**Kick-off memo: arc welding robot arm on a stand**

Shops that weld small steel frames want to move from hand MIG/MAG welding to a robot that serves two tables, one in front and one behind. We will build a six-axis arc welding robot arm, complete with stand, wire feeder, wire spool and torch. Plan for 1,500 a year.

**Performance**
- Payload 6 kg at the tool flange. Reach 1,437 mm from the upright base axis to the wrist centre.
- At least 200°/s on the three main axes, 380°/s on the next two and 550°/s on the last.
- Swing about the base of at least 150° each way.
- Repeatability within ±0.1 mm.

**Supply and size**
- Three-phase 200 V. Servo motors are rated at 3,550 W in all.
- No more than 300 kg complete. The stand may take 550 × 550 mm of floor.

**It must fit**
- Tool flange to ISO 9409-1-40-4-M6.
- Our torch, whose foot has four M5 screws on 44 × 28 mm, and its Ø20 mm cable.
- Our feeder unit, 4.5 kg, with four M6 screws on 36 × 30 mm.
- ISO 544 S300 spools, Ø300 mm and 103 mm wide, with 1.2 mm wire.

**Duty and safety**
- Welding at 350 A, 60% duty. The arm's metal must carry no welding current.
- The arm works among spatter and grinding dust.
- It holds its pose when power fails, and keeps its axis positions for a year with the mains off.
- A full-speed run past the end of travel on any of the three main axes must not break the structure.

Controller and welding supply stand in their own cabinets and are not part of this job. Layout, materials, processes and suppliers are open.

**Design reasoning**

## What 6 kg at 1,437 mm asks

The torch has to ride on the flange anyway, so I take the harder reading: torch plus a further 6 kg, with the arm stretched level.

Links of 620 mm (shoulder to elbow) and 637 mm (forearm, offset 160 mm), with the shoulder 160 mm ahead of the base axis, give 160 + 620 + √(160² + 637²) = 1,437 mm.

The 6 kg alone puts 6 × 9.81 × 1.43 = 84 N m on the shoulder. With all links, feeder and torch I estimate 449 N m there, to be confirmed by weighing.

## Choices that set the layout

| Question | Taken | Alternative | Why it loses |
|---|---|---|---|
| Elbow drive | Motor and reducer at the elbow | Linkage from the shoulder | Saves (3.1 + 4.7) × 9.81 × 0.62 = 47 N m, but a parallelogram locks at dead centre; this elbow turns 250° |
| Shoulder motor | 1,400 W | 1,000 W | 3.18 × 129 × 0.8 = 328 N m, under the 449 needed |
| J4 and J5 ratio | Belt 28:50 before a 50:1 strain wave unit | 50:1 alone | J4 would give (0.48 − 0.33) × 50 × 0.8 = 6 N m |
| Torch cable | Outside the arm | Through the wrist | The Ø20 cable does not pass the last reducer's 19 mm bore |
| Feeder | On the elbow | On the turret | The torch cable would have to cross shoulder and elbow too; the feeder costs J2 about 4.5 × 9.81 × 0.62 = 27 N m |

## Six axes: torque needed and given

Motor torque is watts ÷ 314 rad/s. I take 80% gear efficiency, subtract the strain wave units' drag and cap the result at the reducer's rating.

| Axis | Motor, reducer | Static need, N m | Rated / peak, N m | Speed |
|---|---|---|---|---|
| J1 | 1,000 W, cycloid 129:1 | none | 328 / 985 | 225°/s |
| J2 | 1,400 W, cycloid 129:1 | 449 | 460 / 1,380 | 225°/s |
| J3 | 700 W, cycloid 121:1 | 144 | 167 / 412 | 225°/s |
| J4 | 150 W, 89:1 | 17.5 | 20.9 / 89 | 425°/s |
| J5 | 150 W, 89:1 | 16.9 | 25 / 56 | 425°/s |
| J6 | 150 W, 50:1 | about 8.5 (6 kg 100 mm off axis: 5.9; torch and mount: 2.6) | 13.5 / 34 | 629°/s |

The needs of J2 to J5 are estimates. At full speed J1's motor turns 225 × 129 ÷ 6 = 4,840 rpm, under its 5,000.

J1 and J2 share one reducer size, whose bearings also carry the joint. J4's crossed rollers are rated for 258 N m of tilt, against 144 N m about the elbow behind them. Every motor has a spring-applied brake.

## A one-sided arm that has to stay stiff

The upper arm is a hollow aluminium box, 65 mm deep and about 130 mm wide at its waist, with walls of about 13 mm. J2's peak torque gives 1,380 N m ÷ 122 cm³ = 11 MPa there, beside an opening. In normal work stiffness matters more than strength; the arm's bending and twist are still to be calculated.

Base and turret are iron. Their weight does not load J2, and they take the stop forces of J1 and J2.

## Ending a full-speed crash

Steel that yields once takes the energy, and is then replaced.

- **J1:** a soft steel pin with a Ø20 neck bends in a fan-shaped pocket. By estimate a crash with the full load brings 500 to 550 J, which bends it up to 47°.
- **J2:** two steel rings, Ø50 × 5 and 60 mm long. One flattens about 18 mm to take an estimated 560 J.
- **J3:** a smaller pin with a Ø14 neck, for about 110 J. On its way down it meets a raised stop, cast on the upper arm, at 71°. On the arm's plain edge it would act only at about 86°, and the forearm's belt cover would strike the arm first, at about 85°. Scaled from J1's pin, this one bends 47 × 110 ÷ 550 × (20 ÷ 14)³ = 27°, which with its 5 mm sleeve lets the elbow run on by about 7°, to 78°. The arm's foot takes 108 mm and the turning cover reaches 110 mm toward it, so 160 + 620 × cos 78° − 108 − 110 = 71 mm stay clear there at every J4 angle. With the arm leaning back, the turret's lifting lug is nearer: it stands 149 mm from J2's axis and the cover reaches about 131 mm, which leaves some 9 mm on an estimated bend. Before release that gap must be proved or the lug lowered. The stop costs J3 15° of travel.

## Getting 350 A and 14 other lines past the joints

The heating current is 350 × √0.6 = 271 A, so 70 mm² of copper runs at 3.9 A/mm².

As one Ø17 cable rolling at 7.5 diameters, it would need a bight 272 mm tall in a base 162 mm high. I split it into seven 10 mm² cores of Ø6, which roll on a 45 mm radius. With the motor, encoder and gas lines, 21 lines curl round the base's column in two layers.

Shoulder and elbow are crossed by free loops outside the arm.

The wrist's leads pass through the hollow J4 and J5 units. Twisted only inside J4's 90 mm tube, they would see 190° ÷ 0.09 m = 2,100°/m, against the 360°/m they are rated for. A coil of 4.25 turns at 22 mm radius adds 0.59 m and brings that to 190° ÷ 0.68 m = 280°/m on average, and by estimate 324°/m at the worst spot. J5's coil and tube give 130° ÷ 0.395 m = 329°/m on average; the worst spot there must be calculated, and the coil lengthened if it passes 360°/m.

A 4 mm phenolic flange, collar bushes and a glass-epoxy dowel part the torch from the wrist. A 6 mm acetal plate parts the feeder from its bracket.

## Pieces and processes at 1,500 a year

| Pieces | Material | Process | What it asks of the shape |
|---|---|---|---|
| Base, turret | Cast iron | Sand cast, milled | 2.5 mm stock on machined faces, drafted walls |
| Upper arm, elbow housing, forearm, wrist body | A356, T6 | Gravity die cast on sand cores, milled | Open sides that carry the core |
| Covers, caps, hoods | PC-ABS V0 | Injection moulded | 2.5 mm walls, 2° draft, steel bushes under the screws |
| Stand, spool post | S235 | Sawn and laser cut, welded | Machined top plate is screwed on, so welding cannot warp it |
| Brackets, motor plates, connector plate, turret cover, lead guard | S235 | Laser cut, some bent | Flat blanks |
| Rings, J6 housing, cable tubes | 6061-T6 | Turned | Round sections |
| J1 motor flange, J6 coupling, tool flange | C45 | Turned | Threads in steel |
| Stop pins, J2 rings | S355 | Turned; sawn tube | Ductile, normalised stock |
| Torch bracket; holder | 6061-T6 | Milled; sawn angle | Dowel holes |
| Loop and arm clamps, feeder insulator | Acetal | Laser cut, clamps drilled | Constant thickness |
| Entry clamps; elbow hatch | 6061-T6; 5052-H32 | Laser cut, drilled | Flat plate |
| Guide tube, spool hub | Acetal | Turned | Round sections |
| Spatter guard; floor liner; friction washer | PC; PET; cork | Cut to outline | Flat sheet |
| Insulating flange | Phenolic laminate | Turned | Plain steps |

Motors, reducers, belts, seals, sockets, cables, feeder, torch and spool are bought.

## Building it and getting back in

1. Weld the stand, then bed and screw down its top plate.
2. Fit flange, reducer and stop pin to the turret, join the base from below and set both on the stand.
3. Add the J1 motor, J2 rings and J2 drive, then the upper arm.
4. Fit the J3 reducer and the finished J4 drive, with the wrist's leads clipped to it, into the elbow housing. Hang it on the arm and add the J3 motor.
5. Add forearm, J5 drive, wrist body and J6 drive.
6. Lay the other cables, close covers, and fit feeder, post and torch. Zero each axis with a gauge pin, J5 before the belt cover goes on.

The J5 belt is tensioned with one cover off. Changing the J4 belt means taking the forearm off and drawing back the wrist's leads. I accept that for a slim elbow.

## Check against the brief

| Target | Verdict |
|---|---|
| 6 kg at 1,437 mm | Not shown yet, even for a load centred on the flange face. J2 has only 11 N m of rated torque to spare on an estimated need, so the parts must be weighed before release; acceleration at full reach uses peak torque and the controller must limit it. J4 depends on the supplier confirming the reducer's drag |
| Speeds | Met on motor speed: 225, 425 and 629°/s against 200, 380 and 550. Not shown under full load: at the target speeds every motor runs above the 3,000 rpm where its rated torque ends, J2's at 4,300, and the motors' torque curves must settle it |
| Swing 150° | Missed in one corner: ±170° in general, but beyond about −135° the upper arm, laid fully down, meets the base's rear box. The controller needs a barred zone. Before release J2's front ring must stop the arm higher, clear of the box and its plugs; the angle has to be worked out and costs reach low beside the stand |
| ±0.1 mm | To be tested. The upper arm's two seats need measuring |
| 200 V, 3,550 W | Met: 1,000 + 1,400 + 700 + 3 × 150 |
| 300 kg | Not sure yet: 268 kg, partly estimated, with 5.8 kg of wire; a full 15 kg spool makes it 277 kg. To be weighed complete |
| Floor 550 mm | Met: 460 mm square |
| Flange, torch, feeder | Met: four M6 on a 40 mm circle with a Ø50 pilot; four M5 on 44 × 28 mm; four M6 on 36 × 30 mm. Open for the Ø20 cable: how far J4 to J6 may turn with it outside the arm must be found by trial and set in the controller |
| Spools | Met. The hub is 113 mm long beyond its flange, for a 103 mm spool and the knob. The guard stands 156 mm from the spindle, 6 mm clear of a full Ø300 spool |
| 350 A, arm insulated | Cable sized for it; heating and insulation to be tested |
| Spatter and dust | Covers and lip seals; to be tested |
| Holds its pose | Brake on every axis; to be tested |
| Positions for a year | Met on capacity: 8 Ah ÷ 0.6 mA = 13,300 h, against 8,760 h |
| Crash on main axes | Missed in one pose: the lowered arm strikes the rear box before a ring or pin acts. Elsewhere to be tested |

Other weak spots:
- The wrist axes have no hard stops, only controller limits. These must be set from the overrun that the leads in J4 and J5 can stand, which isn't known yet.
- The shoulder and elbow loops bend to little more than three cable diameters, where the base allows 7.5, and a cracked welding cable can burn someone or start a fire. Before release they must grow to the radius the cable makers allow for constant flexing, which takes more room beside the arm, and pass a flex test.
- The first upper arm, elbow and forearm castings should be X-rayed at their thick pads.

The model does not have the changes needed before release yet: J2's front ring still stops the arm too low, and the shoulder and elbow loops are still the tight ones.

design.py (build123d, millimetres) builds the pieces and their assembly, and ends with product, the parts list, where each made piece names the folder of its shop programs. Part 1 of 5:

FILE: design.py
"""Six-axis arc welding robot, 6 kg payload, 1,437 mm reach, with wire feeder, spool, torch and pedestal."""
import math
from collections import namedtuple
from functools import cache
from itertools import groupby

from build123d import *


# ---------------------------------------------------------------- how sizes are listed
# Each link has its own frame: x forward, y to the motor side, z up. An outline is a list of
# corners (u, v, radius), a turned section a list of corners (radius, z, chamfer).
Flat = namedtuple("Flat", "name plane corners walled", defaults=[False])
Bore = namedtuple("Bore", "name plane d depth lead points blind", defaults=[0, ((0, 0),), False])
Bolts = namedtuple("Bolts", "name plane points d length grip through", defaults=[0])  # plane: the tapped face
Cover = namedtuple("Cover", "corners height edge screws bush mouth seam", defaults=[None, None])
Block = namedtuple("Block", "plane wide long height")
Socket = namedtuple("Socket", "side across height wide high")  # side: the angle of its face on the block
Strand = namedtuple("Strand", "at d lift", defaults=[0])  # one line of a ribbon; lift: it lies on another
Stop = namedtuple("Stop", "plane d length shank socket sleeve")
Bush = namedtuple("Bush", "bore d length flange thick")
Clip = namedtuple("Clip", "plane d")
Coil = namedtuple("Coil", "plane radius pitch start turns tail")  # start: an angle; tail: the points by which it leads in to the axis
Motor = namedtuple("Motor", "watts frame body cap cap_d pilot pcd screw flange shaft shaft_length key grams top_rpm")
Cycloid = namedtuple("Cycloid", "size od flange pcd screw pilot back out out_d out_pcd out_screw motor hub seal gear_end grams ratio rated peak")
Wave = namedtuple("Wave", "size od flange pcd screw body depth out out_d out_holes out_screw bore shaft hub hub_pcd end grams ratio rated peak tilt drag")


def top(z, x=0, y=0):
    return Plane((x, y, z), (1, 0, 0), (0, 0, 1))


def far(y, x=0, z=0):
    return Plane((x, y, z), (1, 0, 0), (0, -1, 0))


def front(x, z=0):
    return Plane((x, 0, z), (0, 1, 0), (1, 0, 0))


def back(plane, along=0):
    """The plane that lies so far along this one's normal and faces the other way."""
    return Plane(plane.origin + plane.z_dir * along, plane.x_dir, -plane.z_dir)


def near(y, x=0, z=0):
    return back(far(y, x, z))


def radial(radius, angle, z=0):
    return Plane(Rot(0, 0, angle) * front(radius, z).location)


def drafted(x, y, z, lean=0):
    """A cast face that looks up, leans forward so far, and falls by the draft toward the far side."""
    return Plane(Pos(x, y, z) * Rot(0, lean, 0) * Rot(DRAFT, 0, 0) * Pos(0, -y))


def flip(points):
    """The same points, seen from the back."""
    return tuple((u, -v, *rest) for u, v, *rest in points)


def polar(radius, angle):
    return radius * math.cos(math.radians(angle)), radius * math.sin(math.radians(angle))


def ring(pcd, count, start=0):
    return tuple(polar(pcd / 2, start + 360 * k / count) for k in range(count))


def grid(du, dv, u=0, v=0):
    return tuple((u + a * du / 2, v + b * dv / 2) for a, b in ((1, 1), (-1, 1), (-1, -1), (1, -1)))


def oblong(u0, u1, v0, v1, radius=0):
    return (u0, v0, radius), (u1, v0, radius), (u1, v1, radius), (u0, v1, radius)


def origin_hole(axis, plane, depth, point, blind=False):
    """At an axis's zero a gauge pin passes through one link into the next, and the encoder is set."""
    return Bore(f"{axis} origin hole", plane, TOOL_ORIGIN_PIN if axis == "J6" else ORIGIN_PIN, depth, 0.3, (point,), blind)


def clocking_point(unit):
    return polar(unit.out_pcd / 2, CLOCKING_ANGLE)


def clip_screw(d):
    return (6, 16) if d > 25 else (5, 10)


def clip_bolt(name, clip, through=0):
    return Bolts(name, clip.plane, ((clip.d / 2 + CLIP_SCREW, 0),), *clip_screw(clip.d), CLIP_LEGS, through)


def bridge_bolts(name, plane, lines, through):
    """The screws of a clamp that bridges a ribbon of lines."""
    ends = lines[0].at - (lines[0].d + BRIDGE_FOOT) / 2, lines[-1].at + (lines[-1].d + BRIDGE_FOOT) / 2
    return Bolts(name, plane, tuple((end, 0) for end in ends), 5, 30, BRIDGE_HEIGHT, through)


def block_ears(block):
    return ring(block.long + 12, 2, 90)


def moved(place, feature):
    return feature._replace(plane=Plane(place * feature.plane.location))


def belt_span(teeth):
    """Distance between motor and reducer pulley for a belt of so many teeth."""
    free = BELT_PITCH * (teeth - (MOTOR_TEETH + PULLEY_TEETH) / 2) / 4
    return free + math.sqrt(free ** 2 - ((PULLEY_TEETH - MOTOR_TEETH) * BELT_PITCH / math.pi) ** 2 / 8)


# ---------------------------------------------------------------- axes
PEDESTAL_HEIGHT = 600
J2_FORWARD, J2_HEIGHT = 160, 385
UPPER_LENGTH = 620
J4_OFFSET, FOREARM_LENGTH = 160, 637
WRIST_LENGTH = 156
POSE = {"J1": -27, "J2": 45, "J3": 6, "J4": 42, "J5": 51, "J6": 0}  # J2, J3 and J5 count forward and down
TRAVEL = {"J1": (-170, 170), "J2": (-90, 155), "J3": (-180, 70), "J4": (-190, 190), "J5": (-110, 130), "J6": (-400, 400)}

BASE = Pos(0, 0, PEDESTAL_HEIGHT)
TURRET = BASE * Rot(0, 0, POSE["J1"] - 90)
UPPER = TURRET * Pos(J2_FORWARD, 0, J2_HEIGHT) * Rot(0, POSE["J2"], 0)
ELBOW = UPPER * Pos(0, 0, UPPER_LENGTH) * Rot(0, POSE["J3"], 0)
FORE = ELBOW * Pos(0, 0, J4_OFFSET) * Rot(POSE["J4"], 0, 0)
WRIST = FORE * Pos(FOREARM_LENGTH, 0, 0) * Rot(0, POSE["J5"], 0)
TOOL = WRIST * Rot(POSE["J6"], 0, 0)

# ---------------------------------------------------------------- shop sizes
DRAFT, STOCK, FIT, LEAD, SEAM = 2, 2.5, 0.04, 0.5, 0.8
PITCH = {3: 0.5, 4: 0.7, 5: 0.8, 6: 1, 8: 1.25, 10: 1.5, 12: 1.75, 16: 2, 20: 1.5, 48: 2}
CLEAR = {3: 3.4, 4: 4.5, 5: 5.5, 6: 6.6, 8: 9, 10: 11, 12: 13.5, 16: 18}
HEAD = {3: 5.5, 4: 7, 5: 8.5, 6: 10, 8: 13, 10: 16, 12: 18}  # ISO 4762
KEY = {3: 2.5, 4: 3, 5: 4, 6: 5, 8: 6, 10: 8, 12: 10}
SINK = {3: 6.5, 4: 8, 5: 9.5, 6: 11, 12: 20}
PORT_D, PORT_PITCH, PORT_LENGTH, PORT_BOSS = 10, 1, 8, 21  # grease and gas ports, M10 x 1
COVER_WALL, COVER_WELL = 2.5, 9
COVER_ROOT, SHUT_OFF = 1.25, 5  # the fillet at a free post's root, and the lean of a cable mouth, where the mould's halves shut
# Each cover screw tightens on a flanged steel bush, so that the plastic bears none of its preload
COVER_BUSH, WRIST_COVER_BUSH = Bush(4.3, 6, COVER_WALL, 8.5, 0.8), Bush(3.2, 4.5, COVER_WALL, 8, 0.8)
BUSH_PLAY, COVER_GRIP = 0.4, COVER_WALL + COVER_BUSH.thick
DOWEL_TIGHT, EARTH_TAG, TOOTHED_WASHER, M4_WASHER = 0.02, 1, 0.6, (4.3, 9, 0.8)
ORIGIN_PIN, TOOL_ORIGIN_PIN, ORIGIN_DEPTH = 6, 4, 10
CLOCKING_PIN, CLOCKING_SHANK, CLOCKING_ANGLE, PIN_LENGTH = 8, 6, 60, 20  # the pilot centres each cycloidal output, and a diamond pin clocks it
CLIP_WALL, CLIP_SCREW, CLIP_LEGS = 2.3, 7.5, 1.8
BRIDGE_HEIGHT, BRIDGE_THICK, BRIDGE_FOOT, SQUEEZE = 22, 12, 14, 0.5  # cable clamps
# J1 and J3 end on a sleeved pin of soft steel. Its neck bends to take a crash at full speed; its thicker shank stays straight
# in a slip fit, and is drawn by the thread in its tip
STOP_PLAY, STOP_TAPER, STOP_TIP_WASHER = 0.1, 6, (6.6, 22, 2)
HARNESS_D, WELD_D, GAS_D = 16, 17, 8  # arm harness, welding cable of 70 mm2, gas hose

# ---------------------------------------------------------------- drives
J1_MOTOR = Motor(1000, 100, 140, 35, 78, 95, 115, 8, 10, 19, 35, 6, 5600, 5000)
J2_MOTOR = Motor(1400, 130, 125, 38, 104, 110, 145, 8, 12, 19, 35, 6, 8200, 5000)
J3_MOTOR = Motor(700, 80, 112, 32, 68, 70, 90, 5, 8, 14, 25, 5, 3100, 5000)
WRIST_MOTOR = Motor(150, 40, 90, 20, 38, 30, 46, 4, 5, 8, 25, 3, 750, 6500)
MOTOR_PILOT, RATED_RPM, MOTOR_OVERLOAD, GEAR_EFFICIENCY = 3, 3000, 3, 0.8
BIG_CYCLOID = Cycloid(80, 189, 24, 174, 8, 160, 21, 53, 135, 105, 12, 46, 30, 47, 44, 9300, 129, 784, 1960)
SMALL_CYCLOID = Cycloid(20, 145, 20, 133, 6, 118, 18, 47, 96, 70, 10, 38, 25, 40, 38, 4700, 121, 167, 412)
J4_WAVE = Wave(25, 115, 9, 102, 4, 90, 27.5, 21, 76, ring(57, 12, 15), 4, 29, 35, 42, 35.5, 33.5, 2050, 50, 39, 98, 258, 0.33)
J5_WAVE = Wave(20, 95, 8, 84, 3, 74, 25.5, 19, 62, ring(46, 8, 22.5), 4, 21, 26, 34, 27.5, 31.5, 1330, 50, 25, 56, 187, 0.21)
J6_WAVE = Wave(17, 84, 7, 74, 3, 64, 28.5, 20, 54, ring(40, 8, 22.5), 3, 19, 24, 32, 25.5, 35.5, 1000, 50, 16, 34, 124, 0.14)
SEAL_WIDTH, SEAL_RING, GREASE_GAP, WAVE_PILOT = 7, 1, 2, 2
O_RING_CORD, O_RING_WIDE, O_RING_DEEP, O_RING_AT = 2, 2.7, 1.6, -6  # squeezed by 18 to 20%
BELT_PITCH, BELT_WIDTH, BELT_LAND, BELT_BACK = 3, 9, 0.38, 0.8  # HTD 3M
MOTOR_TEETH, PULLEY_TEETH, J4_BELT, J5_BELT = 28, 50, 68, 240
BELT_BEHIND, PULLEY_PLAY, PULLEY_FLANGE = 1.65, 0.65, 1.2  # the belt's middle lies behind the end of the reducer's hub
PULLEY_WEB = BELT_BEHIND + BELT_WIDTH / 2 + PULLEY_PLAY + PULLEY_FLANGE
GROOVE_D, GROOVE_SINK = 2, 0.28
MOTOR_PULLEY_HUB = 10  # from the belt's middle to the set screw
J4_TUBE, J5_TUBE = (40, 26, 23, 88), (20, 19, 16, 74)  # seat, stem, bore, length
# The wrist's leads cross J4 and J5 in coils, which wind and unwind as the joint turns. A clip holds each coil at one end, and a slit
# rubber grip in the far mouth of the cable tube at the other
WRIST_LEAD_D, COIL_PLAY, GRIP_LENGTH, GRIP_PITCH, GRIP_OVERSIZE = 4, 0.2, 12, 4.6, 2
J4_GRIP_BORES, J5_GRIP_BORES = grid(GRIP_PITCH, GRIP_PITCH), ring(GRIP_PITCH, 2, 90)

# Each reducer's seat; its normal points to the output.
J1_SEAT = back(top(165))
J2_SEAT = far(-42, J2_FORWARD, J2_HEIGHT)
J3_SEAT = far(-48)
J4_SEAT = front(232, J4_OFFSET)
J5_SEAT = near(-67, FOREARM_LENGTH)
J6_SEAT = front(120)

# ---------------------------------------------------------------- pedestal
PLATE, FLOOR_PLATE, TOP_PLATE = 20, 460, 330
TOP_THICK, TOP_LAND = 18, 210  # the top plate is faced round a land that lies in the base's relief
COLUMN, COLUMN_WALL, COLUMN_RADIUS = 250, 8, 16
# The top plate sees no welding heat: it is bedded finished on a film of epoxy chocking and screwed to the column's head plate
HEAD_LAP, TOP_SUNK = 2, 10  # the head plate lies on the column's end, and the weld fills the corner
HEAD_PLATE = COLUMN - 2 * (COLUMN_WALL - HEAD_LAP)
TOP_BOLTS = Bolts("top plate", top(-TOP_THICK), grid(182, 182) + ring(182, 4), 12, 30, PLATE - TOP_SUNK, PLATE)
COLUMN_LENGTH = PEDESTAL_HEIGHT - 2 * PLATE - TOP_THICK
ANCHORS, ANCHOR_D, PLATE_WINDOW = grid(390, 390), 22, 150
GUSSET, GUSSET_THICK = ((0, 0, 0), (90, 0, 0), (90, 20, 0), (20, 150, 0), (0, 150, 0)), 8

# ---------------------------------------------------------------- base
FOOT, FOOT_THICK, FOOT_PAD, FOOT_RELIEF = 320, 20, 55, 7
DRUM_R, DRUM_TOP = 165, 162
DRUM_WALL, DRUM_LIP, DRUM_LEDGE = 14, 7, 126
PILLAR_R, PILLAR_WALL, PILLAR_TOP = 88, 19, 116
REAR_BOX, REAR_FACE = oblong(-105, 105, FOOT_RELIEF, 150, 10), 245
REAR_WINDOW = oblong(-88, 88, 26, 134, 14)
STOP_RADIUS, STOP_ANGLE = 142, 45  # the J1 stop pin in the turret
STOP_LUG_AT, STOP_PAD = Rot(0, 0, STOP_ANGLE + 90), oblong(145, 178, -46, 46, 6)  # the lug's backing
# The lug's flanks sweep round the pin into the wall, and a ridge backs the edge over which the pin bends
LUG_TIP, LUG_HALF, LUG_EDGE, LUG_HEIGHT, LUG_RIDGE = 136, 11.7, 155, 31, 6
STOP_LUG = ((LUG_TIP - 12, LUG_HALF, 0), (156, LUG_HALF, 15), (156, 43, 0), (163, 43, 0))  # half of it
J1_ORIGIN, ORIGIN_BOSS = (-176, -22), 30  # in the turret's frame
BASE_ORIGIN = origin_hole("J1", top(DRUM_TOP), ORIGIN_DEPTH, (J1_ORIGIN[1], -J1_ORIGIN[0]), True)
# The J1 loop is made of thin, greased continuous-flex lines in two layers: the thickest lie on the floor and so outermost in the bight
LOOP_D, LOOP_BEND = 6, 7.5  # the thickest cable, and the least radius on which it rolls, in diameters
LOOP_LINES = (*[Strand(91 + 4.2 * k, 4, LOOP_D) for k in range(6)], *[Strand(117 + 5.5 * k, 5, LOOP_D) for k in range(5)],
              *[Strand(95 + 6.5 * k, LOOP_D) for k in range(9)], Strand(146, GAS_D, LOOP_D))
# The same lines in the guide tube, in the bundles to which they are laced where they lie still
LOOP_BUNDLES = {"arm motors": ((-13.3, -0.1), (-12.2, 4.3), (-9.5, -1.4), (-11.3, 8.2), (-8.3, 3.5), (-5.5, -0.6), (-6.8, 7.9), (-3.8, 3.9)),
                "encoders": ((-1.5, 12), (1.6, 8), (3.5, 12.8)), "base motors": ((-10.9, -7.2), (-6.1, -11)),
                "welding": ((-0.6, -7.1), (1.7, -1.5), (3.2, -11.8), (5.5, -6.1), (7.6, -0.5), (9.1, -10.9), (11.4, -5.2)), "gas": ((11, 7.5),)}
LOOP_START, LOOP_BIGHT, LOOP_RISE = 50, -90, 40  # angles; the lines start to rise so far before the guide tube
RISE_LEVEL, RISE_UPRIGHT = 0.55, 0.36  # the end tangents of the rise, as parts of its chord
LINER_THICK, LINER_START, LINER_ARC, TAPE_THICK, TAPE_WIDTH, FLOOR_FILLET = 1, 160, 230, 0.3, 85, 3
LOOP_CLAMP_AT = Plane(Rot(0, 0, LOOP_START) * Pos(0, 72, FOOT_THICK + LINER_THICK))
LOOP_CLAMP_BOLTS = bridge_bolts("loop clamp", LOOP_CLAMP_AT, LOOP_LINES, FOOT_THICK + LINER_THICK - FOOT_RELIEF)
FELT_BORE, FELT_D = 318, 327  # closes the gap under the turret
J1_OUTPUT = J1_SEAT.offset(BIG_CYCLOID.out)
FOOT_BOLTS = Bolts("foot", top(0), grid(280, 280), 16, 40, FOOT_THICK + 3, TOP_THICK)
FOOT_DOWELS, DOWEL_D, DOWEL_LENGTH, DIAMOND_SHANK = ((140, -115), (-140, 115)), 12, 30, 10  # one round, one diamond
PLATE_DOWELS = tuple(Bore("dowel hole", top(0), d - DOWEL_TIGHT, TOP_THICK, LEAD, (point,)) for d, point in zip((DOWEL_D, DIAMOND_SHANK), FOOT_DOWELS))
J1_OUT_BOLTS = Bolts("J1 output", J1_OUTPUT, ring(BIG_CYCLOID.out_pcd, 6, 30), 12, 35, 18)
J1_BOLT_FACE = J1_OUTPUT.offset(J1_OUT_BOLTS.grip)
# Old grease leaves the sump through a hose, to a plug on the outside of the drum
J1_SUMP_PORT = Bolts("J1 sump port", J1_BOLT_FACE, ((0, 0),), PORT_D, PORT_LENGTH, 0, 7)
J1_DRAIN = Bolts("J1 drain port", radial(DRUM_R + 2, 155, 36), ((0, 0),), PORT_D, PORT_LENGTH, 0, 20)
HOSE_HOLE, HOSE_FITTING = Bore("hose hole", J1_DRAIN.plane, 9, 100), 18
SUMP_R, SUMP_FLOOR = 33, 101
BASE_EARTH = Bolts("base earth", top(24, *polar(125, 125)), ((0, 0),), 5, 10, EARTH_TAG + TOOTHED_WASHER)  # on a bare, faced boss
PANEL, PANEL_THICK = oblong(-103, 103, -67, 67, 8), 6
PANEL_AT = near(REAR_FACE, 0, 80)
PANEL_FACE = PANEL_AT.offset(PANEL_THICK)
PANEL_BOLTS = Bolts("connector plate", PANEL_AT, grid(192, 100) + ((0, 61), (0, -61)), 4, 12, PANEL_THICK)
BIG_SHELL, SMALL_SHELL = (54, 64, 49.2), (32, 44, 34)  # body, flange, hole pitch; the big one is MIL-DTL-5015 shell 36
SOCKETS = (((50, -23), BIG_SHELL), ((57, 33), SMALL_SHELL), ((-8, -24), SMALL_SHELL))  # motors, encoders, welding
SOCKET_BACK, GAS_BARB = 18, 22
SOCKET_BOLTS = Bolts("sockets", PANEL_FACE, sum((grid(shell[2], shell[2], *at) for at, shell in SOCKETS), ()), 4, 10, 4, PANEL_THICK)
GAS_PORT = Bolts("gas port", PANEL_FACE, ((17, 26),), PORT_D, PORT_LENGTH, 0, PANEL_THICK)
PANEL_EARTH = Bolts("plate earth", far(REAR_FACE, -70, 120), ((0, 0),), 5, 10, EARTH_TAG + TOOTHED_WASHER, PANEL_THICK)
BOARD, BOARD_THICK, BOARD_HOLES, BOARD_POST = oblong(-45, 45, -20, 20, 2), 1.6, grid(80, 30), 8
BASE_BOARD_AT = far(REAR_FACE, -38, 52)
BASE_POSTS = Bolts("battery board posts", BASE_BOARD_AT, BOARD_HOLES, 3, 6, 0, PANEL_THICK)
BATTERY_AT = Plane((105, 208, 60), (0, 1, 0), (1, 0, 0))
BATTERY_BOX, BATTERY_LENGTH = oblong(-24, 24, -24, 24, 5), 62
BATTERY_BOLTS = Bolts("battery holder", BATTERY_AT, ((0, 31), (0, -31)), 4, 10, 3)
# The casting's machined faces, seats and threads
BASE_FLATS = (Flat("foot pads", back(top(0)), oblong(-FOOT / 2, FOOT / 2, -FOOT / 2, FOOT / 2)),
              Flat("drum rim", top(DRUM_TOP), oblong(-184, DRUM_R, -DRUM_R, 192, 140)),
              Flat("connector face", near(REAR_FACE), flip(REAR_BOX)),
              Flat("battery pad", BATTERY_AT, oblong(-30, 30, -42, 42, 11), True))
BASE_BORES = (Bore("pillar top", top(PILLAR_TOP), 2 * PILLAR_R + 4, 0),
              Bore("J1 output seat", top(PILLAR_TOP), BIG_CYCLOID.out_d, 4, LEAD),
              Bore("J1 bolt face", J1_BOLT_FACE, 128, 0),
              Bore("J1 output holes", J1_BOLT_FACE, CLEAR[12], J1_OUT_BOLTS.grip, 0, J1_OUT_BOLTS.points),
              Bore("clocking hole", back(J1_OUTPUT), CLOCKING_PIN, J1_OUT_BOLTS.grip, LEAD, flip((clocking_point(BIG_CYCLOID),))),
              Bore("earth seat", BASE_EARTH.plane, 20, 0, blind=True), BASE_ORIGIN,
              Bore("foot holes", back(top(0)), CLEAR[16], FOOT_THICK, 0, FOOT_BOLTS.points),
              Bore("dowel holes", back(top(0)), DOWEL_D, DOWEL_LENGTH / 2 + 1, LEAD, flip(FOOT_DOWELS), True),
              Bore("battery lead hole", BATTERY_AT, 10, 17))
BASE_DRAINS = Bore("drain holes", back(top(FOOT_RELIEF)), 7, FOOT_THICK - FOOT_RELIEF, 0, ring(270, 4))
BASE_THREADS = (PANEL_BOLTS, BATTERY_BOLTS, J1_SUMP_PORT)

# ---------------------------------------------------------------- turret
TUB_BOTTOM, TUB_RIM, TUB_WALL = J1_SEAT.origin.Z, 278, 19
FLOOR_UNDER, FLOOR_TOP, HUB_R = 182, 210, 100
CHEEK_R, CHEEK_FAR, CHEEK_REAR, CHEEK_SWEEP = 115, -62, 55, 70
NOSE_R, NOSE_Y = 48, -22  # the mould parts in the middle of the nose
DECK = drafted(0, CHEEK_FAR, FLOOR_TOP)  # behind the cheek
NOSE = ((TUB_BOTTOM - STOCK, 168), (195, 186), (240, 222), (317, 264), (J2_HEIGHT, 277))  # height, reach
CHEEK_LUGS = (oblong(172, 222, 480, 520, 3), ((84, 440, 4), (84, 482, 6), (132, 503, 6), (140, 470, 4)))
CHEEK_LUG_SIDES = (-18, -56)
SIDE_LUGS, SIDE_LUG_ANGLE = ((oblong(100, 154, 178, 212, 4), 181, 16), (oblong(90, 161, 207, 220, 4), 177, 38)), 38  # outline, radius, edge
REAR_LUGS = ((oblong(-198, -150, 240, 290, 6), 18), (oblong(-187, -150, 150, 180, 4), 11))  # outline, half width
EYE_THREADS = tuple(Bolts("lifting eye", plane, (point,), 12, 20.5, 0)  # for DIN 580 eye bolts
                    for plane, point in ((drafted(197, NOSE_Y, 520), (0, -38)), (top(TUB_RIM), (-180, NOSE_Y))))
# J2 ends on two buffers: rings of soft steel tube under a polyurethane pad. One flattens to take a crash at full speed, and is then replaced.
# Their seats (x, z, lean) lie on a block on the deck
BUFFER_D, BUFFER_WALL, BUFFER_LENGTH, BUFFER_FLAT, BUFFER_Y = 50, 5, 60, 0.5, -98
BUFFER_MIDDLE, BUFFER_TOP = far(0, 0, BUFFER_D / 2 - BUFFER_FLAT), top(BUFFER_D - BUFFER_FLAT)
BUFFER_FOOT, BUFFER_WASHER, BUFFER_ACCESS = 4, (6.5, 10.8, 1.8), 12  # the screws and their key pass through the top of the ring
BUFFER_PAD, BUFFER_PAD_ARC = 3, 65
BUFFER_SEATS, BUFFER_SEAT_WIDE, BUFFER_BLOCK_ROOT, BUFFER_BLOCK_END = ((14, 216, -6), (129, 207.5, 48)), 44, -55, -128
BUFFER_BOLTS = tuple(Bolts(f"J2 buffer {k}", Plane(drafted(x, BUFFER_BLOCK_ROOT, z, lean).location * Pos(0, BUFFER_Y)), ring(30, 2, 90), 6, 16,
                           BUFFER_FOOT + BUFFER_WASHER[2]) for k, (x, z, lean) in enumerate(BUFFER_SEATS, 1))
BUFFER_RELIEF = ((118, 226, 0), (118, 214, 0), (160, 168, 0), (220, 168, 0), (220, 226, 0))  # takes the deck's corner from under the front ring
# For the buffers' load the cheek sweeps into the far rim behind it, and a web ties its boss to the inside of the nose
FAR_WALL, CHEEK_FILLET, NOSE_WEB = 10, 25, ((175, 280, 0), (185, 235, 0), (270, 235, 0), (270, 320, 0))
J2_ORIGIN = (-36, 100)
PLUG_POCKET, PLUG_POCKET_AT = ((-26, -20, 11), (30, -20, 11), (14, 24, 11), (-26, 24, 11)), Plane((156, 8, 196), (0, 1, 0), (1, 0, 0))
POST_FACE, POST_X = 160, 8
POST_WALL = 3
POST_BOLTS = Bolts("spool post", near(POST_FACE, POST_X, 242), grid(56, 36), 8, 20, POST_WALL, 20)
J1_FLANGE_D, J1_FLANGE_STEP, J1_FLANGE_PLAY = 132, 13, 0.1
J1_FLANGE_RELIEF = 0.5  # over the motor flange's spigot, so that only its shoulder seats
MOTOR_WALL = BIG_CYCLOID.motor - BIG_CYCLOID.back - GREASE_GAP  # between grease and motor; its screw holes are blind
J1_MOTOR_AT = J1_SEAT.offset(-BIG_CYCLOID.motor)
J2_MOTOR_AT = J2_SEAT.offset(-BIG_CYCLOID.motor)
GUIDE_R, GUIDE_ANGLE, GUIDE_D = 118, 148, 42
GUIDE_TUBE = (GUIDE_D, GUIDE_D - 1, 37, 30)  # seat, stem, bore, length
GUIDE_AT = top(FLOOR_TOP, *polar(GUIDE_R, GUIDE_ANGLE))
J1_CASE_BOLTS = Bolts("J1 case", J1_SEAT, ring(BIG_CYCLOID.pcd, 16), 8, 40, BIG_CYCLOID.flange)
J2_CASE_BOLTS = Bolts("J2 case", J2_SEAT, ring(BIG_CYCLOID.pcd, 16), 8, 40, BIG_CYCLOID.flange)
J1_FLANGE_BOLTS = Bolts("J1 motor flange", J1_MOTOR_AT.offset(J1_FLANGE_STEP), ring(147, 6, 30), 5, 10, 5)
J1_MOTOR_BOLTS = Bolts("J1 motor", back(J1_MOTOR_AT), ring(J1_MOTOR.pcd, 4, 45), 8, 20, J1_MOTOR.flange)
J2_MOTOR_BOLTS = Bolts("J2 motor", back(J2_MOTOR_AT), ring(J2_MOTOR.pcd, 4, 45), 8, 25, J2_MOTOR.flange)
J1_FILL = Bolts("J1 fill port", PLUG_POCKET_AT, ((9, -8),), PORT_D, PORT_LENGTH, 0)
J2_FILL = Bolts("J2 fill port", back(J2_MOTOR_AT), ((73, 0),), PORT_D, PORT_LENGTH, 0, MOTOR_WALL)
J1_STOP = Stop(back(top(214, *polar(STOP_RADIUS, STOP_ANGLE))), 20, 80, 28, 46, 24)
STOP_FAN, STOP_FAN_WIDE = ((17, J1_STOP.plane.origin.Z, 4), (82, 150, 0)), 31  # half of it
STOP_BOSS, STOP_NICHE = oblong(STOP_RADIUS - 28, STOP_RADIUS + 30, -38, 38, 16), 20  # inside the tub
J1_STOP_BOLT = Bolts("J1 stop", back(J1_STOP.plane, -J1_STOP.socket), ((0, 0),), 8, 20, 8)
STOP_BOLT_HOLE = Bore("stop screw hole", J1_STOP_BOLT.plane.offset(J1_STOP_BOLT.grip), CLEAR[J1_STOP_BOLT.d], J1_STOP_BOLT.grip)
LID, LID_THICK, LID_FRONT, LID_FAR = top(TUB_RIM), 1.5, -53, -65
# The cover's two skirts, and the notches in them for the cables: start, end, lower edge
FRONT_SKIRT, FRONT_NOTCHES = (-50, 130, 212), ((60, 106, 236),)
FAR_SKIRT, FAR_NOTCHES = (-146, -58, 220), ((-138, -112, 272), (-101, -74, 243))
LID_BOLTS = Bolts("turret cover", LID, (polar(155, 118), polar(155, 168), polar(155, 198)), 4, 10, LID_THICK)
CABLE_GATE = oblong(-138, -66, FLOOR_TOP + 9, 290, 8)
TURRET_BLOCK, BLOCK_EAR, SOCKET_DEPTH = Block(top(FLOOR_TOP, -89, -10), 44, 50, 64), 4, 10
TURRET_SOCKETS = {"arm motors": Socket(90, 10.5, 52, 18, 18), "base motors": Socket(90, -10.5, 52, 18, 18),
                  "encoders": Socket(90, 12, 35, 16, 11), "harness": Socket(270, 0, 22, 36, 34),
                  "J1 power": Socket(90, -14, 19, 12, 13), "J1 encoder": Socket(90, -14, 32, 11, 8.5),
                  "J2 power": Socket(90, 0, 19, 12, 13), "J2 encoder": Socket(90, -14, 6, 11, 8.5)}
TURRET_BLOCK_BOLTS = Bolts("turret connector block", TURRET_BLOCK.plane, block_ears(TURRET_BLOCK), 4, 10, BLOCK_EAR)
# The J1 loop's seven welding cores of 10 mm2, crimped in one ferrule, meet the arm's cable of 70 mm2 in a terminal under the turret cover
WELD_BLOCK = Block(top(FLOOR_TOP, -126.5, -8), 29, 44, 56)
WELD_ENTRIES = (Socket(90, 0, 45, 19, 19), Socket(270, 0, 36, WELD_D, WELD_D))
WELD_BLOCK_BOLTS = Bolts("welding terminal", WELD_BLOCK.plane, block_ears(WELD_BLOCK), 4, 10, BLOCK_EAR)
GUIDE_CLIP = Clip(back(radial(GUIDE_R + 17.5 + CLIP_WALL, GUIDE_ANGLE, 219)), 35)  # holds the J1 loop over the guide tube
LEAD_CLIP = Clip(Plane(Pos(-30, 104, FLOOR_TOP) * Rot(0, 0, 120)), 20)  # the J1 and J2 leads
HARNESS_CLIP = Clip(Plane(DECK.location * Pos(-28, -134) * Rot(0, 0, 65)), 16)
CLIP_BOLTS = (clip_bolt("guide clip", GUIDE_CLIP, 27), clip_bolt("lead clip", LEAD_CLIP), clip_bolt("harness clip", HARNESS_CLIP))
BRACKET, BRACKET_THICK = ((16, -129, 6), (76, -129, 6), (96, -222, 6), (52, -266, 6), (16, -230, 6)), 8
BRACKET_BOLTS = Bolts("cable bracket", DECK, ((28, -141), (62, -141)), 6, 20, BRACKET_THICK)
CLAMP_TURN = -45  # outward, so that the welding loop swings clear of the harness and the arm's clamp as the arm goes down
CLAMP_AT, CLAMP_HEIGHT = Plane(DECK.location * Pos(60, -230, BRACKET_THICK) * Rot(0, 0, CLAMP_TURN)), 44
CLAMP_LINES = ((18, WELD_D), (32, GAS_D))  # height, diameter: welding cable and gas hose
CLAMP_BOLTS = Bolts("cable clamp", CLAMP_AT, ((0, 20), (0, -20)), 5, 40, 32, BRACKET_THICK)
# The casting's machined faces, seats and threads
TURRET_FLATS = (Flat("underside", J1_SEAT, oblong(-190, 170, -170, 170, 140)),
                Flat("post pad", near(POST_FACE, POST_X, 222), oblong(-56, 56, -60, 60)),
                Flat("plug pocket", PLUG_POCKET_AT, PLUG_POCKET, True))
TURRET_BORES = (Bore("J1 reducer seat", J1_SEAT, BIG_CYCLOID.pilot, BIG_CYCLOID.motor - J1_FLANGE_STEP, 1),
                Bore("J1 flange seat", J1_FLANGE_BOLTS.plane, J1_FLANGE_D, J1_FLANGE_STEP + J1_FLANGE_RELIEF, 1),
                Bore("guide tube seat", back(GUIDE_AT, FLOOR_UNDER - FLOOR_TOP), GUIDE_D, FLOOR_TOP - FLOOR_UNDER + 1),
                Bore("stop pin hole", J1_STOP.plane, J1_STOP.shank, J1_STOP.socket, blind=True),
                origin_hole("J1", J1_SEAT, 16, *flip((J1_ORIGIN,))),
                origin_hole("J2", far(CHEEK_FAR - 1, J2_FORWARD, J2_HEIGHT), ORIGIN_DEPTH, J2_ORIGIN, True),
                Bore("J2 flange recess", J2_SEAT.offset(20), BIG_CYCLOID.od + 6, 20),
                Bore("J2 reducer seat", J2_SEAT, BIG_CYCLOID.pilot, BIG_CYCLOID.back + GREASE_GAP, 1),
                Bore("J2 seal seat", J2_SEAT.offset(-BIG_CYCLOID.back - GREASE_GAP), BIG_CYCLOID.seal, SEAL_WIDTH, LEAD),
                Bore("J2 shaft way", J2_SEAT.offset(-BIG_CYCLOID.back - GREASE_GAP - SEAL_WIDTH), 40, 14),
                Bore("J2 motor face", back(J2_MOTOR_AT), 181, 0),
                Bore("J2 motor seat", back(J2_MOTOR_AT), J2_MOTOR.pilot, MOTOR_PILOT + 1, LEAD),
                Bore("J1 grease way", PLUG_POCKET_AT, 8, 80, 0, J1_FILL.points))
TURRET_THREADS = (J1_CASE_BOLTS, J2_CASE_BOLTS, J1_FLANGE_BOLTS, J2_MOTOR_BOLTS, J1_FILL, J2_FILL, POST_BOLTS)
TURRET_TOP_THREADS = (LID_BOLTS, TURRET_BLOCK_BOLTS, WELD_BLOCK_BOLTS, BRACKET_BOLTS, *CLIP_BOLTS[1:], *EYE_THREADS, *BUFFER_BOLTS)

# ---------------------------------------------------------------- spool post
POST_WIDE, POST_DEEP, POST_RADIUS, POST_BOTTOM, POST_TOP = 100, 40, 6, 186, 618
POST_ACCESS = 16
SHELF_REAR, SHELF_NOSE, SHELF_FAR, SHELF_NEAR, SHELF_THICK, SHELF_LIP = -46, 182, 156, 305, 4, 28
SHELF = ((SHELF_REAR, SHELF_FAR, 4), (62, SHELF_FAR, 10), (134, 200, 10), (220, 200, 0), (220, SHELF_NEAR, 0), (-15, SHELF_NEAR, 4), (SHELF_REAR, 206, 10))
CONDUIT_THREAD, CONDUIT_STUD, LOCK_NUT = 20, 16, 16
CONDUIT_HOLE = Bore("conduit hole", top(POST_TOP + SHELF_THICK), CONDUIT_THREAD + 0.5, SHELF_THICK, 0, ((112, 253),))
# The guard stands 156 from the spindle, clear of a full S300 spool. It floats on four flanged bushes, on the shelf and on a stay
SPATTER_GUARD, SPATTER_THICK, SPATTER_HOLE = oblong(182, 332, 222, 618, 6), 3, 8
SPATTER_BUSH = Bush(4.3, 6, SPATTER_THICK, 14, 1)
STAY_Y, STAY_Z, STAY_WIDE = 188, 238, 25
STAY_AT = near(0, 0, STAY_Z)
SHELF_BOLTS, STAY_BOLTS = (Bolts("spatter guard", front(SHELF_NOSE), ((220, z), (292, z)), 4, 10, SPATTER_THICK + SPATTER_BUSH.thick, SHELF_THICK)
                           for z in (603, STAY_Z))
STAY_THREADS = moved(STAY_AT.location.inverse(), STAY_BOLTS)
SPOOL_AT = near(POST_FACE + POST_DEEP, 26, 370)
SPOOL_D, SPOOL_WIDTH, SPOOL_BORE, SPOOL_CORE, WINDING_D = 270, 100, 52, 136, 182
# The hub takes ISO 544 S300 and JIS Z 3200 spools: bore from 50.5, 100 to 103 wide, a driving hole of 10 at radius 44.5.
HUB_D, HUB_FLANGE_D, SPOOL_PIN_R, SPOOL_PIN_HOLE = 50.2, 108, 44.5, 10
# The knob clamps the spool on a hub. A spring inside presses the hub on the friction washer, and a stop washer keeps it on
SPINDLE_D, SPINDLE_COLLAR, SPINDLE_THREAD, BRAKE_WASHER, STOP_WASHER = 20, 3, 12, 2, 3
HUB_FLANGE, HUB_BEARING, HUB_THREAD, HUB_NOSE, HUB_PLAY, KNOB_THICK = 6, 74, 48, 13, 0.6, 17
DRIVE_PIN = Bolts("drive pin", top(HUB_FLANGE), ((0, -SPOOL_PIN_R),), 8, HUB_FLANGE, 0, HUB_FLANGE)
SPRING_D, SPRING_WIRE, SPRING_FITTED, SPRING_FREE, SPRING_WASHER = 27, 3, 21, 30, 1  # 180 N
HUB_START = SPINDLE_COLLAR + BRAKE_WASHER
SPOOL_MIDDLE, SPRING_SEAT = HUB_START + HUB_FLANGE + SPOOL_WIDTH / 2, HUB_START + HUB_BEARING
SPRING_END = SPRING_SEAT + SPRING_WASHER + SPRING_FITTED
SPINDLE_END, HUB_END, HUB_STEP = SPRING_END + STOP_WASHER + LOCK_NUT + 2, HUB_FLANGE + SPOOL_WIDTH + HUB_NOSE, SPRING_END - HUB_START - HUB_PLAY
SPINDLE_RUN_OUT, HUB_RUN_OUT = SPRING_END + 2.7, HUB_END - HUB_NOSE - 3
SPINDLE_SECTION = ((0, -POST_DEEP - 5), (SPINDLE_D / 2 - 0.1, -POST_DEEP - 5, 1), (SPINDLE_D / 2 - 0.1, 0), (19, 0, LEAD),
                   (19, SPINDLE_COLLAR, LEAD), (SPINDLE_D / 2 - 0.1, SPINDLE_COLLAR), (SPINDLE_D / 2 - 0.1, SPRING_END, LEAD),
                   (SPINDLE_THREAD / 2, SPRING_END), (SPINDLE_THREAD / 2, SPINDLE_END, 1), (0, SPINDLE_END))
HUB_SECTION = ((SPINDLE_D / 2, 0, LEAD), (HUB_FLANGE_D / 2, 0, 1), (HUB_FLANGE_D / 2, HUB_FLANGE), (HUB_D / 2, HUB_FLANGE),
               (HUB_D / 2, HUB_RUN_OUT - 7), (HUB_THREAD / 2, HUB_RUN_OUT - 5), (HUB_THREAD / 2, HUB_END, 1.5),
               (19, HUB_END, LEAD), (19, HUB_STEP), (14.5, HUB_STEP, LEAD), (14.5, HUB_BEARING), (SPINDLE_D / 2, HUB_BEARING))

# ---------------------------------------------------------------- upper arm
ARM_NEAR, ARM_PARTING, ARM_FAR, ARM_WALL = -75, -100, -140, 13
ARM_FOOT_R, ARM_HEAD_R, ARM_FRONT_R, ARM_REAR_R = 108, 94, 490, 2800
ARM_NEAR_EDGE, ARM_FAR_EDGE = 7, 16
ARM_OPENINGS, ARM_OPENING_D = ((-47, 182), (-56, 310), (-47, 438)), 64
ARM_FOOT, ARM_HEAD = far(-95), far(-95, 0, UPPER_LENGTH)  # the reducers' output faces
ARM_HUBS = ((ARM_FOOT, BIG_CYCLOID), (ARM_HEAD, SMALL_CYCLOID))
ARM_SEAT_WALL, ARM_POCKET, ARM_RECESS, ARM_PILOT = 18, 130, 14, 6
J2_WASHER, J3_WASHER = (13, 24, 2.5), (10.5, 20, 2)  # ISO 7089; they spread the bolts' preload on the aluminium
CAP_R, CAP_SCREWS = 79, ring(141, 4, 45)
HUB_CAP = Cover(CAP_R, 9, 6, CAP_SCREWS, COVER_BUSH)
HOOD = Cover(oblong(-42, 42, -55, 55, 16), 28, 14, grid(66, 64), COVER_BUSH, (0, -55, 0, 48, 23))
HOODS_AT = (far(ARM_FAR, -50, 215), Plane((-48, ARM_FAR, 415), (-1, 0, 0), (0, -1, 0)))
HOOD_WINDOW = oblong(-25, 25, -44, 44, 8)

CAPS_AT = (far(ARM_FAR), far(ARM_FAR, 0, UPPER_LENGTH))
J2_OUT_BOLTS = Bolts("J2 output", ARM_FOOT, ring(BIG_CYCLOID.out_pcd, 6, 30), 12, 35, ARM_SEAT_WALL + J2_WASHER[2])
J3_OUT_BOLTS = Bolts("J3 output", ARM_HEAD, ring(SMALL_CYCLOID.out_pcd, 6, 30), 10, 35, ARM_SEAT_WALL + J3_WASHER[2])
ARM_DRAINS = tuple(Bolts(f"J{k} drain port", hub.offset(ARM_SEAT_WALL), ((0, 0),), PORT_D, PORT_LENGTH, 0, ARM_SEAT_WALL)
                   for k, (hub, _) in enumerate(ARM_HUBS, 2))
CAP_BOLTS = tuple(Bolts(f"hub cap {k}", at, CAP_SCREWS, 4, 10, COVER_GRIP, ARM_WALL) for k, at in enumerate(CAPS_AT, 1))
HOOD_BOLTS = tuple(Bolts(f"cable hood {k}", at, HOOD.screws, 4, 10, COVER_GRIP, ARM_WALL) for k, at in enumerate(HOODS_AT, 1))
ARM_SPARE = Bolts("accessory", near(ARM_NEAR, -92, 215), ((0, 0),), 12, 10, 0, ARM_WALL)
ARM_LINES = (Strand(-62, HARNESS_D), Strand(-45, WELD_D), Strand(-32, GAS_D))
ARM_CLAMP_BOLTS = tuple(bridge_bolts(f"arm clamp {k}", far(ARM_FAR, 0, z), ARM_LINES, ARM_WALL) for k, z in ((1, 152), (2, 478)))
J3_ORIGIN, ARM_RELIEF = (0, -83.5), 2  # the relief is faced over the reducers' case screws
# A raised stop meets the J3 pin at 71 degrees, so that the pin has bent before the forearm's belt cover can reach the arm's foot
ARM_STOP, ARM_STOP_HALF = ((89, 513, 6), (49, 552, 6), (20, 505, 6), (15, 448, 6)), 23  # to each side of the parting
ARM_EARTH_ANGLE = 120
ARM_EARTH = Bolts("arm earth", ARM_FOOT.offset(ARM_SEAT_WALL), (polar(18, ARM_EARTH_ANGLE),), 5, 10, EARTH_TAG + TOOTHED_WASHER)
# The casting's machined faces, seats and threads
ARM_FLATS = (Flat("cover face", far(ARM_FAR), ((-122, -112, 100), (150, -112, 100), (20, 230, 60), (20, 420, 60), (130, 718, 90), (-122, 718, 90))),)
ARM_BORES = tuple(bore for (hub, unit), bolts, axis, origin in zip(ARM_HUBS, (J2_OUT_BOLTS, J3_OUT_BOLTS), ("J2", "J3"), (J2_ORIGIN, J3_ORIGIN)) for bore in (
    Bore("screw relief", back(hub, -ARM_RECESS - ARM_PILOT), unit.od + 4, ARM_RELIEF),
    Bore("reducer recess", back(hub, -ARM_RECESS - ARM_PILOT), unit.pilot + 6, ARM_RECESS),
    Bore("output seat", back(hub, -ARM_PILOT), unit.out_d, ARM_PILOT, LEAD),
    Bore("clocking hole", back(hub), CLOCKING_PIN, ARM_SEAT_WALL, LEAD, flip((clocking_point(unit),))),
    Bore("bolt pocket", hub.offset(45), ARM_POCKET, 45 - ARM_SEAT_WALL),
    Bore("output holes", hub.offset(ARM_SEAT_WALL), CLEAR[bolts.d], ARM_SEAT_WALL, 0, bolts.points),
    origin_hole(axis, hub.offset(45), ARM_NEAR - ARM_FAR, origin)))
ARM_THREADS = (*ARM_DRAINS, *CAP_BOLTS, *HOOD_BOLTS, *ARM_CLAMP_BOLTS, ARM_SPARE, ARM_EARTH)

# ---------------------------------------------------------------- elbow
ELBOW_HALF, ELBOW_WALL, ELBOW_EDGE, ELBOW_REAR, ELBOW_TOP = 58, 8, 9, -120, 100
ELBOW_OUTLINE = ((-140, -76, 12), (30, -76, 20), (96, 20, 40), (150, 82, 60), (214, 100, 14), (214, 196, 14), (122, 196, 30),
                 (60, 154, 80), (-30, ELBOW_TOP, 30), (-140, ELBOW_TOP, 12))
J3_DRUM = ((0, -70), (91.5, -70, 3), (94, 0), (72, 62, 6), (0, 62))  # radius, y
BARREL = ((0, 104), (66, 107, 10), (73, 130), (73, 222 + STOCK), (0, 222 + STOCK))  # radius, x
BARREL_ROOM = ((0, 111), (61, 113, 8), (66, 132), (66, 192), (58, 200), (58, 240), (0, 240))
BARREL_NOTCH = oblong(-24, 24, -66, 0, 6)
J3_POCKET = oblong(-45, 45, -45, 45, 12)
BARREL_PAD, BARREL_PAD_FACE = oblong(176, 220, 118, 204, 6), 74
BARREL_RIBS, BARREL_RIB_D, BARREL_RIB_HALF = ((192, 236), (170, 238)), 16, 32
BARREL_BOSS = oblong(112, 146, 200, 244, 6)
BOSS_NOTCH = ((120, 246, 0), (125, 240, 2), (133, 240, 2), (138, 246, 0))
SIDE_PIP, SIDE_PIP_D = near(ELBOW_HALF, -69, 41), 10
SIDE_FACE, SIDE_RIM = 74, 4
SIDE_PAD = 14  # the side cover's boss is cored out from inside, to a pad that takes its screws
SIDE_COVER = Cover(flip(((78, 196, 36), (150, 182, 40), (142, 92, 60), (66, 32, 10), (26, 92, 10), (74, 130, 40))), 24, 9,
                   flip(((112, 180), (66, 48), (41, 92), (134, 111))), COVER_BUSH,
                   seam=flip(((70, 172, 0), (155, 150, 0), (155, 152, 0), (70, 174, 0))))
SIDE_COVER_BOLTS = Bolts("side cover", near(SIDE_FACE), SIDE_COVER.screws, 4, 10, COVER_GRIP)
SIDE_WINDOW = ((88, 162, 12), (126, 158, 12), (116, 106, 20), (80, 74, 10), (62, 94, 10), (90, 120, 20))
RING_THICK, RING_SPIGOT = 10, 120
BARREL_FACE = J4_SEAT.offset(-RING_THICK)
J3_MOTOR_AT = J3_SEAT.offset(-SMALL_CYCLOID.motor)
J3_CASE_BOLTS = Bolts("J3 case", J3_SEAT, ring(SMALL_CYCLOID.pcd, 16), 6, 35, SMALL_CYCLOID.flange)
J3_MOTOR_BOLTS = Bolts("J3 motor", back(J3_MOTOR_AT), ring(J3_MOTOR.pcd, 4, 45), 5, 16, J3_MOTOR.flange)
J3_BOSS_R = 82
J3_FILL = Bolts("J3 fill port", Plane(J3_SEAT.location * radial(93.1, -78.75, -16).location), ((0, 0),), PORT_D, PORT_LENGTH, 0)  # under the drum
J3_GREASE_WAY = Bore("J3 grease way", J3_FILL.plane, 7, 36)
J3_STOP, J3_STOP_BOSS = Stop(far(-ELBOW_HALF, 115, 56), 14, 56, 22, 52, 24), 44
STOP_GROOVE_D, STOP_GROOVE_AT, STOP_GROOVE_WIDE = 19, -32, 7
J3_STOP_SCREW = Bolts("stop set screw", Plane(J3_STOP.plane.location * radial(23.5, -41, STOP_GROOVE_AT).location), ((0, 0),), 6, 12, 0, 13)
J4_ORIGIN = (-42, -51.5)
RING_BOLTS = Bolts("J4 ring", BARREL_FACE, ring(133, 6), 5, 16, 5)
PAD_HOLES = Bolts("accessory", near(BARREL_PAD_FACE, 198, 185), ((-8, 0), (8, 0)), 5, 6, 0)
HOSE_CLIP, HOSE_CLIP_PAD = Clip(far(-BARREL_PAD_FACE, 163, 146), 25), oblong(-8, 45, -17, 12, 5)
HOSE_CLIP_BOLT = clip_bolt("hose clip", HOSE_CLIP, 11)
HATCH_AT, HATCH, HATCH_THICK = back(front(ELBOW_REAR, 12)), oblong(-57, 57, -87, 87, 9), 6
HATCH_WINDOW = oblong(-45, 45, -76, 76, 12)
HATCH_BOLTS = Bolts("elbow hatch", HATCH_AT, grid(102, 140) + ((51, 0), (-51, 0)), 4, 12, HATCH_THICK)
ELBOW_BOARD_AT = front(ELBOW_REAR, -41)
ELBOW_BLOCK = Block(Plane((-60, 11, 8), (0, -1, 0), (-1, 0, 0)), 62, 30, 52)  # on the J3 motor's pocket, facing the hatch
# One socket for each plug: the harness ends in three, and the largest is 26 x 11
HARNESS_PLUGS = ("J3 and feeder supply", "wrist supply", "signals")
WRIST_LEADS = tuple(f"{axis} {use}" for axis in ("J6", "J5", "J4") for use in ("encoder", "power"))
BOARD_LEADS = ("board supply", "valve", "board signals", "shock sensor")
ELBOW_SOCKETS = {**{name: Socket(90, 12.5 * k - 23.5, 36, 11, 26) for k, name in enumerate(HARNESS_PLUGS)},
                 **{name: Socket(90, 10 * k - 25, 12, 8.5, 11) for k, name in enumerate(WRIST_LEADS)},
                 **{name: Socket(270, 25 - 8 * k, 14, 5, 7) for k, name in enumerate(BOARD_LEADS)},
                 "feeder": Socket(90, 14, 30, 11, 20), "J3 power": Socket(270, -14, 9, 20, 11), "J3 encoder": Socket(270, -14, 23, 11, 9)}
ELBOW_POSTS = Bolts("torch board posts", ELBOW_BOARD_AT, grid(70, 30), 3, 6, 0, HATCH_THICK)
TORCH_BOARD = oblong(-40, 40, -20, 20, 2)
ELBOW_BLOCK_BOLTS = Bolts("elbow connector block", ELBOW_BLOCK.plane, block_ears(ELBOW_BLOCK), 4, 12, BLOCK_EAR)
FEEDER_FOOT = top(ELBOW_TOP + 2, -101, 0)
FEEDER_FOOT_BOLTS = Bolts("feeder bracket", FEEDER_FOOT, grid(16, 56), 6, 16, 6)
# The plugs pass the bare holes one by one; slit grommets are put round the cables afterwards
HARNESS_ENTRY, LEAD_EXITS = (135, 95), ((-84, 58), (-74, -49))
ENTRY_AT, ENTRY_PAD = far(-ELBOW_HALF, *HARNESS_ENTRY), ((115, 58, 0), (134, 58, 0), (172, 90, 4), (172, 104, 0), (115, 104, 0))
HARNESS_HOLE = Bore("harness hole", ENTRY_AT, 32, ELBOW_WALL + 1, LEAD)
LEAD_HOLES = Bore("lead holes", near(ELBOW_HALF), 25, ELBOW_WALL, 0, flip(LEAD_EXITS))
LEAD_D, TWIN_BORES = 8, ring(10, 2)
# Two like halves squeeze the harness in its grommet, so that the J3 loop pulls on the housing and not on the plugs
ENTRY_THICK, ENTRY_BORE, ENTRY_SHOULDER, ENTRY_TAIL = 10, 21, 14, 24
ENTRY_EDGE = ((0, -19, 0), (ENTRY_SHOULDER, -19, 0), (ENTRY_SHOULDER, -9.5, 1), (31, -9.5, 6))
ENTRY_HALVES = tuple(ENTRY_AT.location * Rot(0, 0, turn) for turn in (0, 180))
ENTRY_BOLTS = Bolts("entry clamp", ENTRY_AT, ring(49, 2), 5, 20, ENTRY_THICK, ELBOW_WALL + 5)
ENTRY_THREAD = Bolts("cross screw", back(front(0, ENTRY_THICK / 2)), ((15, 0),), 4, 25, ENTRY_SHOULDER, ENTRY_SHOULDER)
ENTRY_HOLES = (Bore("cross screw", front(ENTRY_SHOULDER, ENTRY_THICK / 2), CLEAR[4], ENTRY_SHOULDER, 0, ((-ENTRY_THREAD.points[0][0], 0),)),
               Bore("wall screw", top(ENTRY_THICK), CLEAR[5], ENTRY_THICK, 0, ENTRY_BOLTS.points[:1]))
ENTRY_CROSS_BOLTS = tuple(moved(half, ENTRY_THREAD)._replace(name=f"entry half {k}") for k, half in enumerate(ENTRY_HALVES, 1))
# The casting's machined faces, seats and threads
ELBOW_FLATS = (Flat("barrel face", BARREL_FACE, oblong(-76, 76, -76, 76, 70)),
               Flat("hatch face", HATCH_AT, oblong(-60, 60, -92, 92)),
               Flat("side face", near(SIDE_FACE), flip(oblong(20, 224, 28, 208))),
               Flat("clip pad", HOSE_CLIP.plane, HOSE_CLIP_PAD),
               Flat("feeder pad", FEEDER_FOOT, oblong(-36, 46, -60, 60, 11), True),
               Flat("J3 motor face", back(J3_MOTOR_AT), oblong(-44, 44, -44, 44, 11), True))
ELBOW_BORES = (Bore("J3 flange recess", J3_SEAT.offset(22), SMALL_CYCLOID.od + 6, 22),
               Bore("J3 reducer seat", J3_SEAT, SMALL_CYCLOID.pilot, SMALL_CYCLOID.back + GREASE_GAP, 1),
               Bore("J3 seal seat", J3_SEAT.offset(-SMALL_CYCLOID.back - GREASE_GAP), SMALL_CYCLOID.seal, SEAL_WIDTH, LEAD),
               Bore("J3 shaft way", J3_SEAT.offset(-SMALL_CYCLOID.back - GREASE_GAP - SEAL_WIDTH), 34, 9),
               Bore("J3 motor seat", back(J3_MOTOR_AT), J3_MOTOR.pilot, MOTOR_PILOT + 1),
               Bore("J4 ring seat", BARREL_FACE, RING_SPIGOT, 5, LEAD),
               Bore("stop boss", J3_STOP.plane, J3_STOP_BOSS + 4, 0),
               Bore("stop pin hole", J3_STOP.plane, J3_STOP.shank, J3_STOP.socket, LEAD, blind=True),
               origin_hole("J3", far(J3_DRUM[0][1]), ORIGIN_DEPTH, J3_ORIGIN, True),
               origin_hole("J4", BARREL_FACE, ORIGIN_DEPTH, J4_ORIGIN, True), HARNESS_HOLE, LEAD_HOLES)
ELBOW_THREADS = (J3_CASE_BOLTS, RING_BOLTS, PAD_HOLES, HOSE_CLIP_BOLT, HATCH_BOLTS, FEEDER_FOOT_BOLTS, SIDE_COVER_BOLTS, ENTRY_BOLTS)

# ---------------------------------------------------------------- J4 and J5 belt drives
MOTOR_PLATE, J4_PILLAR = 5, 40
J4_CASE_BOLTS = Bolts("J4 case", J4_SEAT, ring(J4_WAVE.pcd, 12), J4_WAVE.screw, 20, J4_WAVE.flange, RING_THICK)
J4_PILLARS = Bolts("J4 pillars", back(BARREL_FACE), ring(100, 4, 45), 4, 8, 0, RING_THICK)
RING_ORIGIN = origin_hole("J4", Plane.XY, RING_THICK, J4_ORIGIN)
# Each motor's plate slides in slots to tension its belt. J4's is guided below on two sprung shoulder screws, which stay as they are,
# and clamped above by two screws. A key reaches these in line through plugged ports in the barrel's rear wall; the motor is pressed
# down through the side window, and a gauge tries the belt through a third port
J4_PLATE_AT = BARREL_FACE.offset(-J4_PILLAR - MOTOR_PLATE)
J4_PLATE_R, J4_PLATE_WIDE, J4_PLATE_TAB, J4_PLATE_HOLE, J4_SLOT = 57, 88, oblong(-22, 22, -63.5, 0, 5), 32, 3
J4_PLATE_BOLTS = Bolts("J4 motor plate", back(J4_PLATE_AT, MOTOR_PLATE), J4_PILLARS.points[2:], 4, 12, MOTOR_PLATE + M4_WASHER[2])
J4_GUIDES = Bolts("J4 plate guides", J4_PLATE_BOLTS.plane, J4_PILLARS.points[:2], 4, 14, 6)
SHOULDER_D, GUIDE_SHIM, WAVE_WASHER, PILLAR_TAPPED = 5, (5, 10, 0.3), (5.3, 10, 0.5), 10
J4_KEY_PORTS = Bolts("J4 key port", back(front(106, J4_OFFSET)), J4_PLATE_BOLTS.points, PORT_D, PORT_LENGTH, 0, 11)
J4_KEY_WAY = Bore("way to the near key port", J4_KEY_PORTS.plane.offset(24), PORT_D + 0.2, 24, 0, J4_KEY_PORTS.points[1:], True)
J4_BELT_X = J4_SEAT.origin.X - J4_WAVE.end - BELT_BEHIND
J4_GAUGE_PORT = Bolts("J4 gauge port", far(-BARREL_PAD_FACE), ((J4_BELT_X, J4_OFFSET - 20),), PORT_D, PORT_LENGTH, 0, 23)
ELBOW_JIG_THREADS = (J3_MOTOR_BOLTS, ELBOW_BLOCK_BOLTS, J3_FILL, J3_STOP_SCREW, J4_KEY_PORTS, J4_GAUGE_PORT)
J4_MOTOR_AT = front(J4_PLATE_AT.origin.X, J4_OFFSET - belt_span(J4_BELT))
# The J4 coil of four leads lies behind the plate, on a slide film on the motor. Its clip stands on a post
COIL_POST, COIL_CLIP_D, MOTOR_TAPE = 55, 9, oblong(110, 170, -12, 12)
COIL_POST_THREAD = Bolts("coil post", back(J4_PLATE_AT), ((-36.5, 19),), 5, 8, 0, MOTOR_PLATE)
COIL_POST_END = COIL_POST_THREAD.plane.location * Pos(*COIL_POST_THREAD.points[0], COIL_POST)
COIL_CLIP = Clip(Plane(COIL_POST_END * Pos(COIL_CLIP_D / 2 + CLIP_SCREW, 0) * Rot(0, 0, 180)), COIL_CLIP_D)
COIL_CLIP_BOLT = clip_bolt("coil clip", COIL_CLIP)
J4_COIL = Coil(front(COIL_CLIP.plane.origin.X - CLIP_WALL - COIL_CLIP_D / 2, J4_OFFSET + 4.5), 22, COIL_PLAY + 2 * WRIST_LEAD_D, 180, -4.25,
               ((20, 11.5, 36.5), (21, -5, 40.5), (9, -14, 49), (-1.5, -10.5, 60), (0, -4.5, 95, (0, 0, 1))))
J5_MOTOR_Z = 66
J5_BELT_ANGLE = math.degrees(math.asin(J5_MOTOR_Z / belt_span(J5_BELT)))
J5_MOTOR_AT = far(-88, FOREARM_LENGTH - polar(belt_span(J5_BELT), J5_BELT_ANGLE)[0], J5_MOTOR_Z)
J5_PLATE, J5_SLOT = ((-26, -42, 5), (44, -42, 5), (44, 14, 5), (24, 24, 5), (-26, 24, 5)), 6
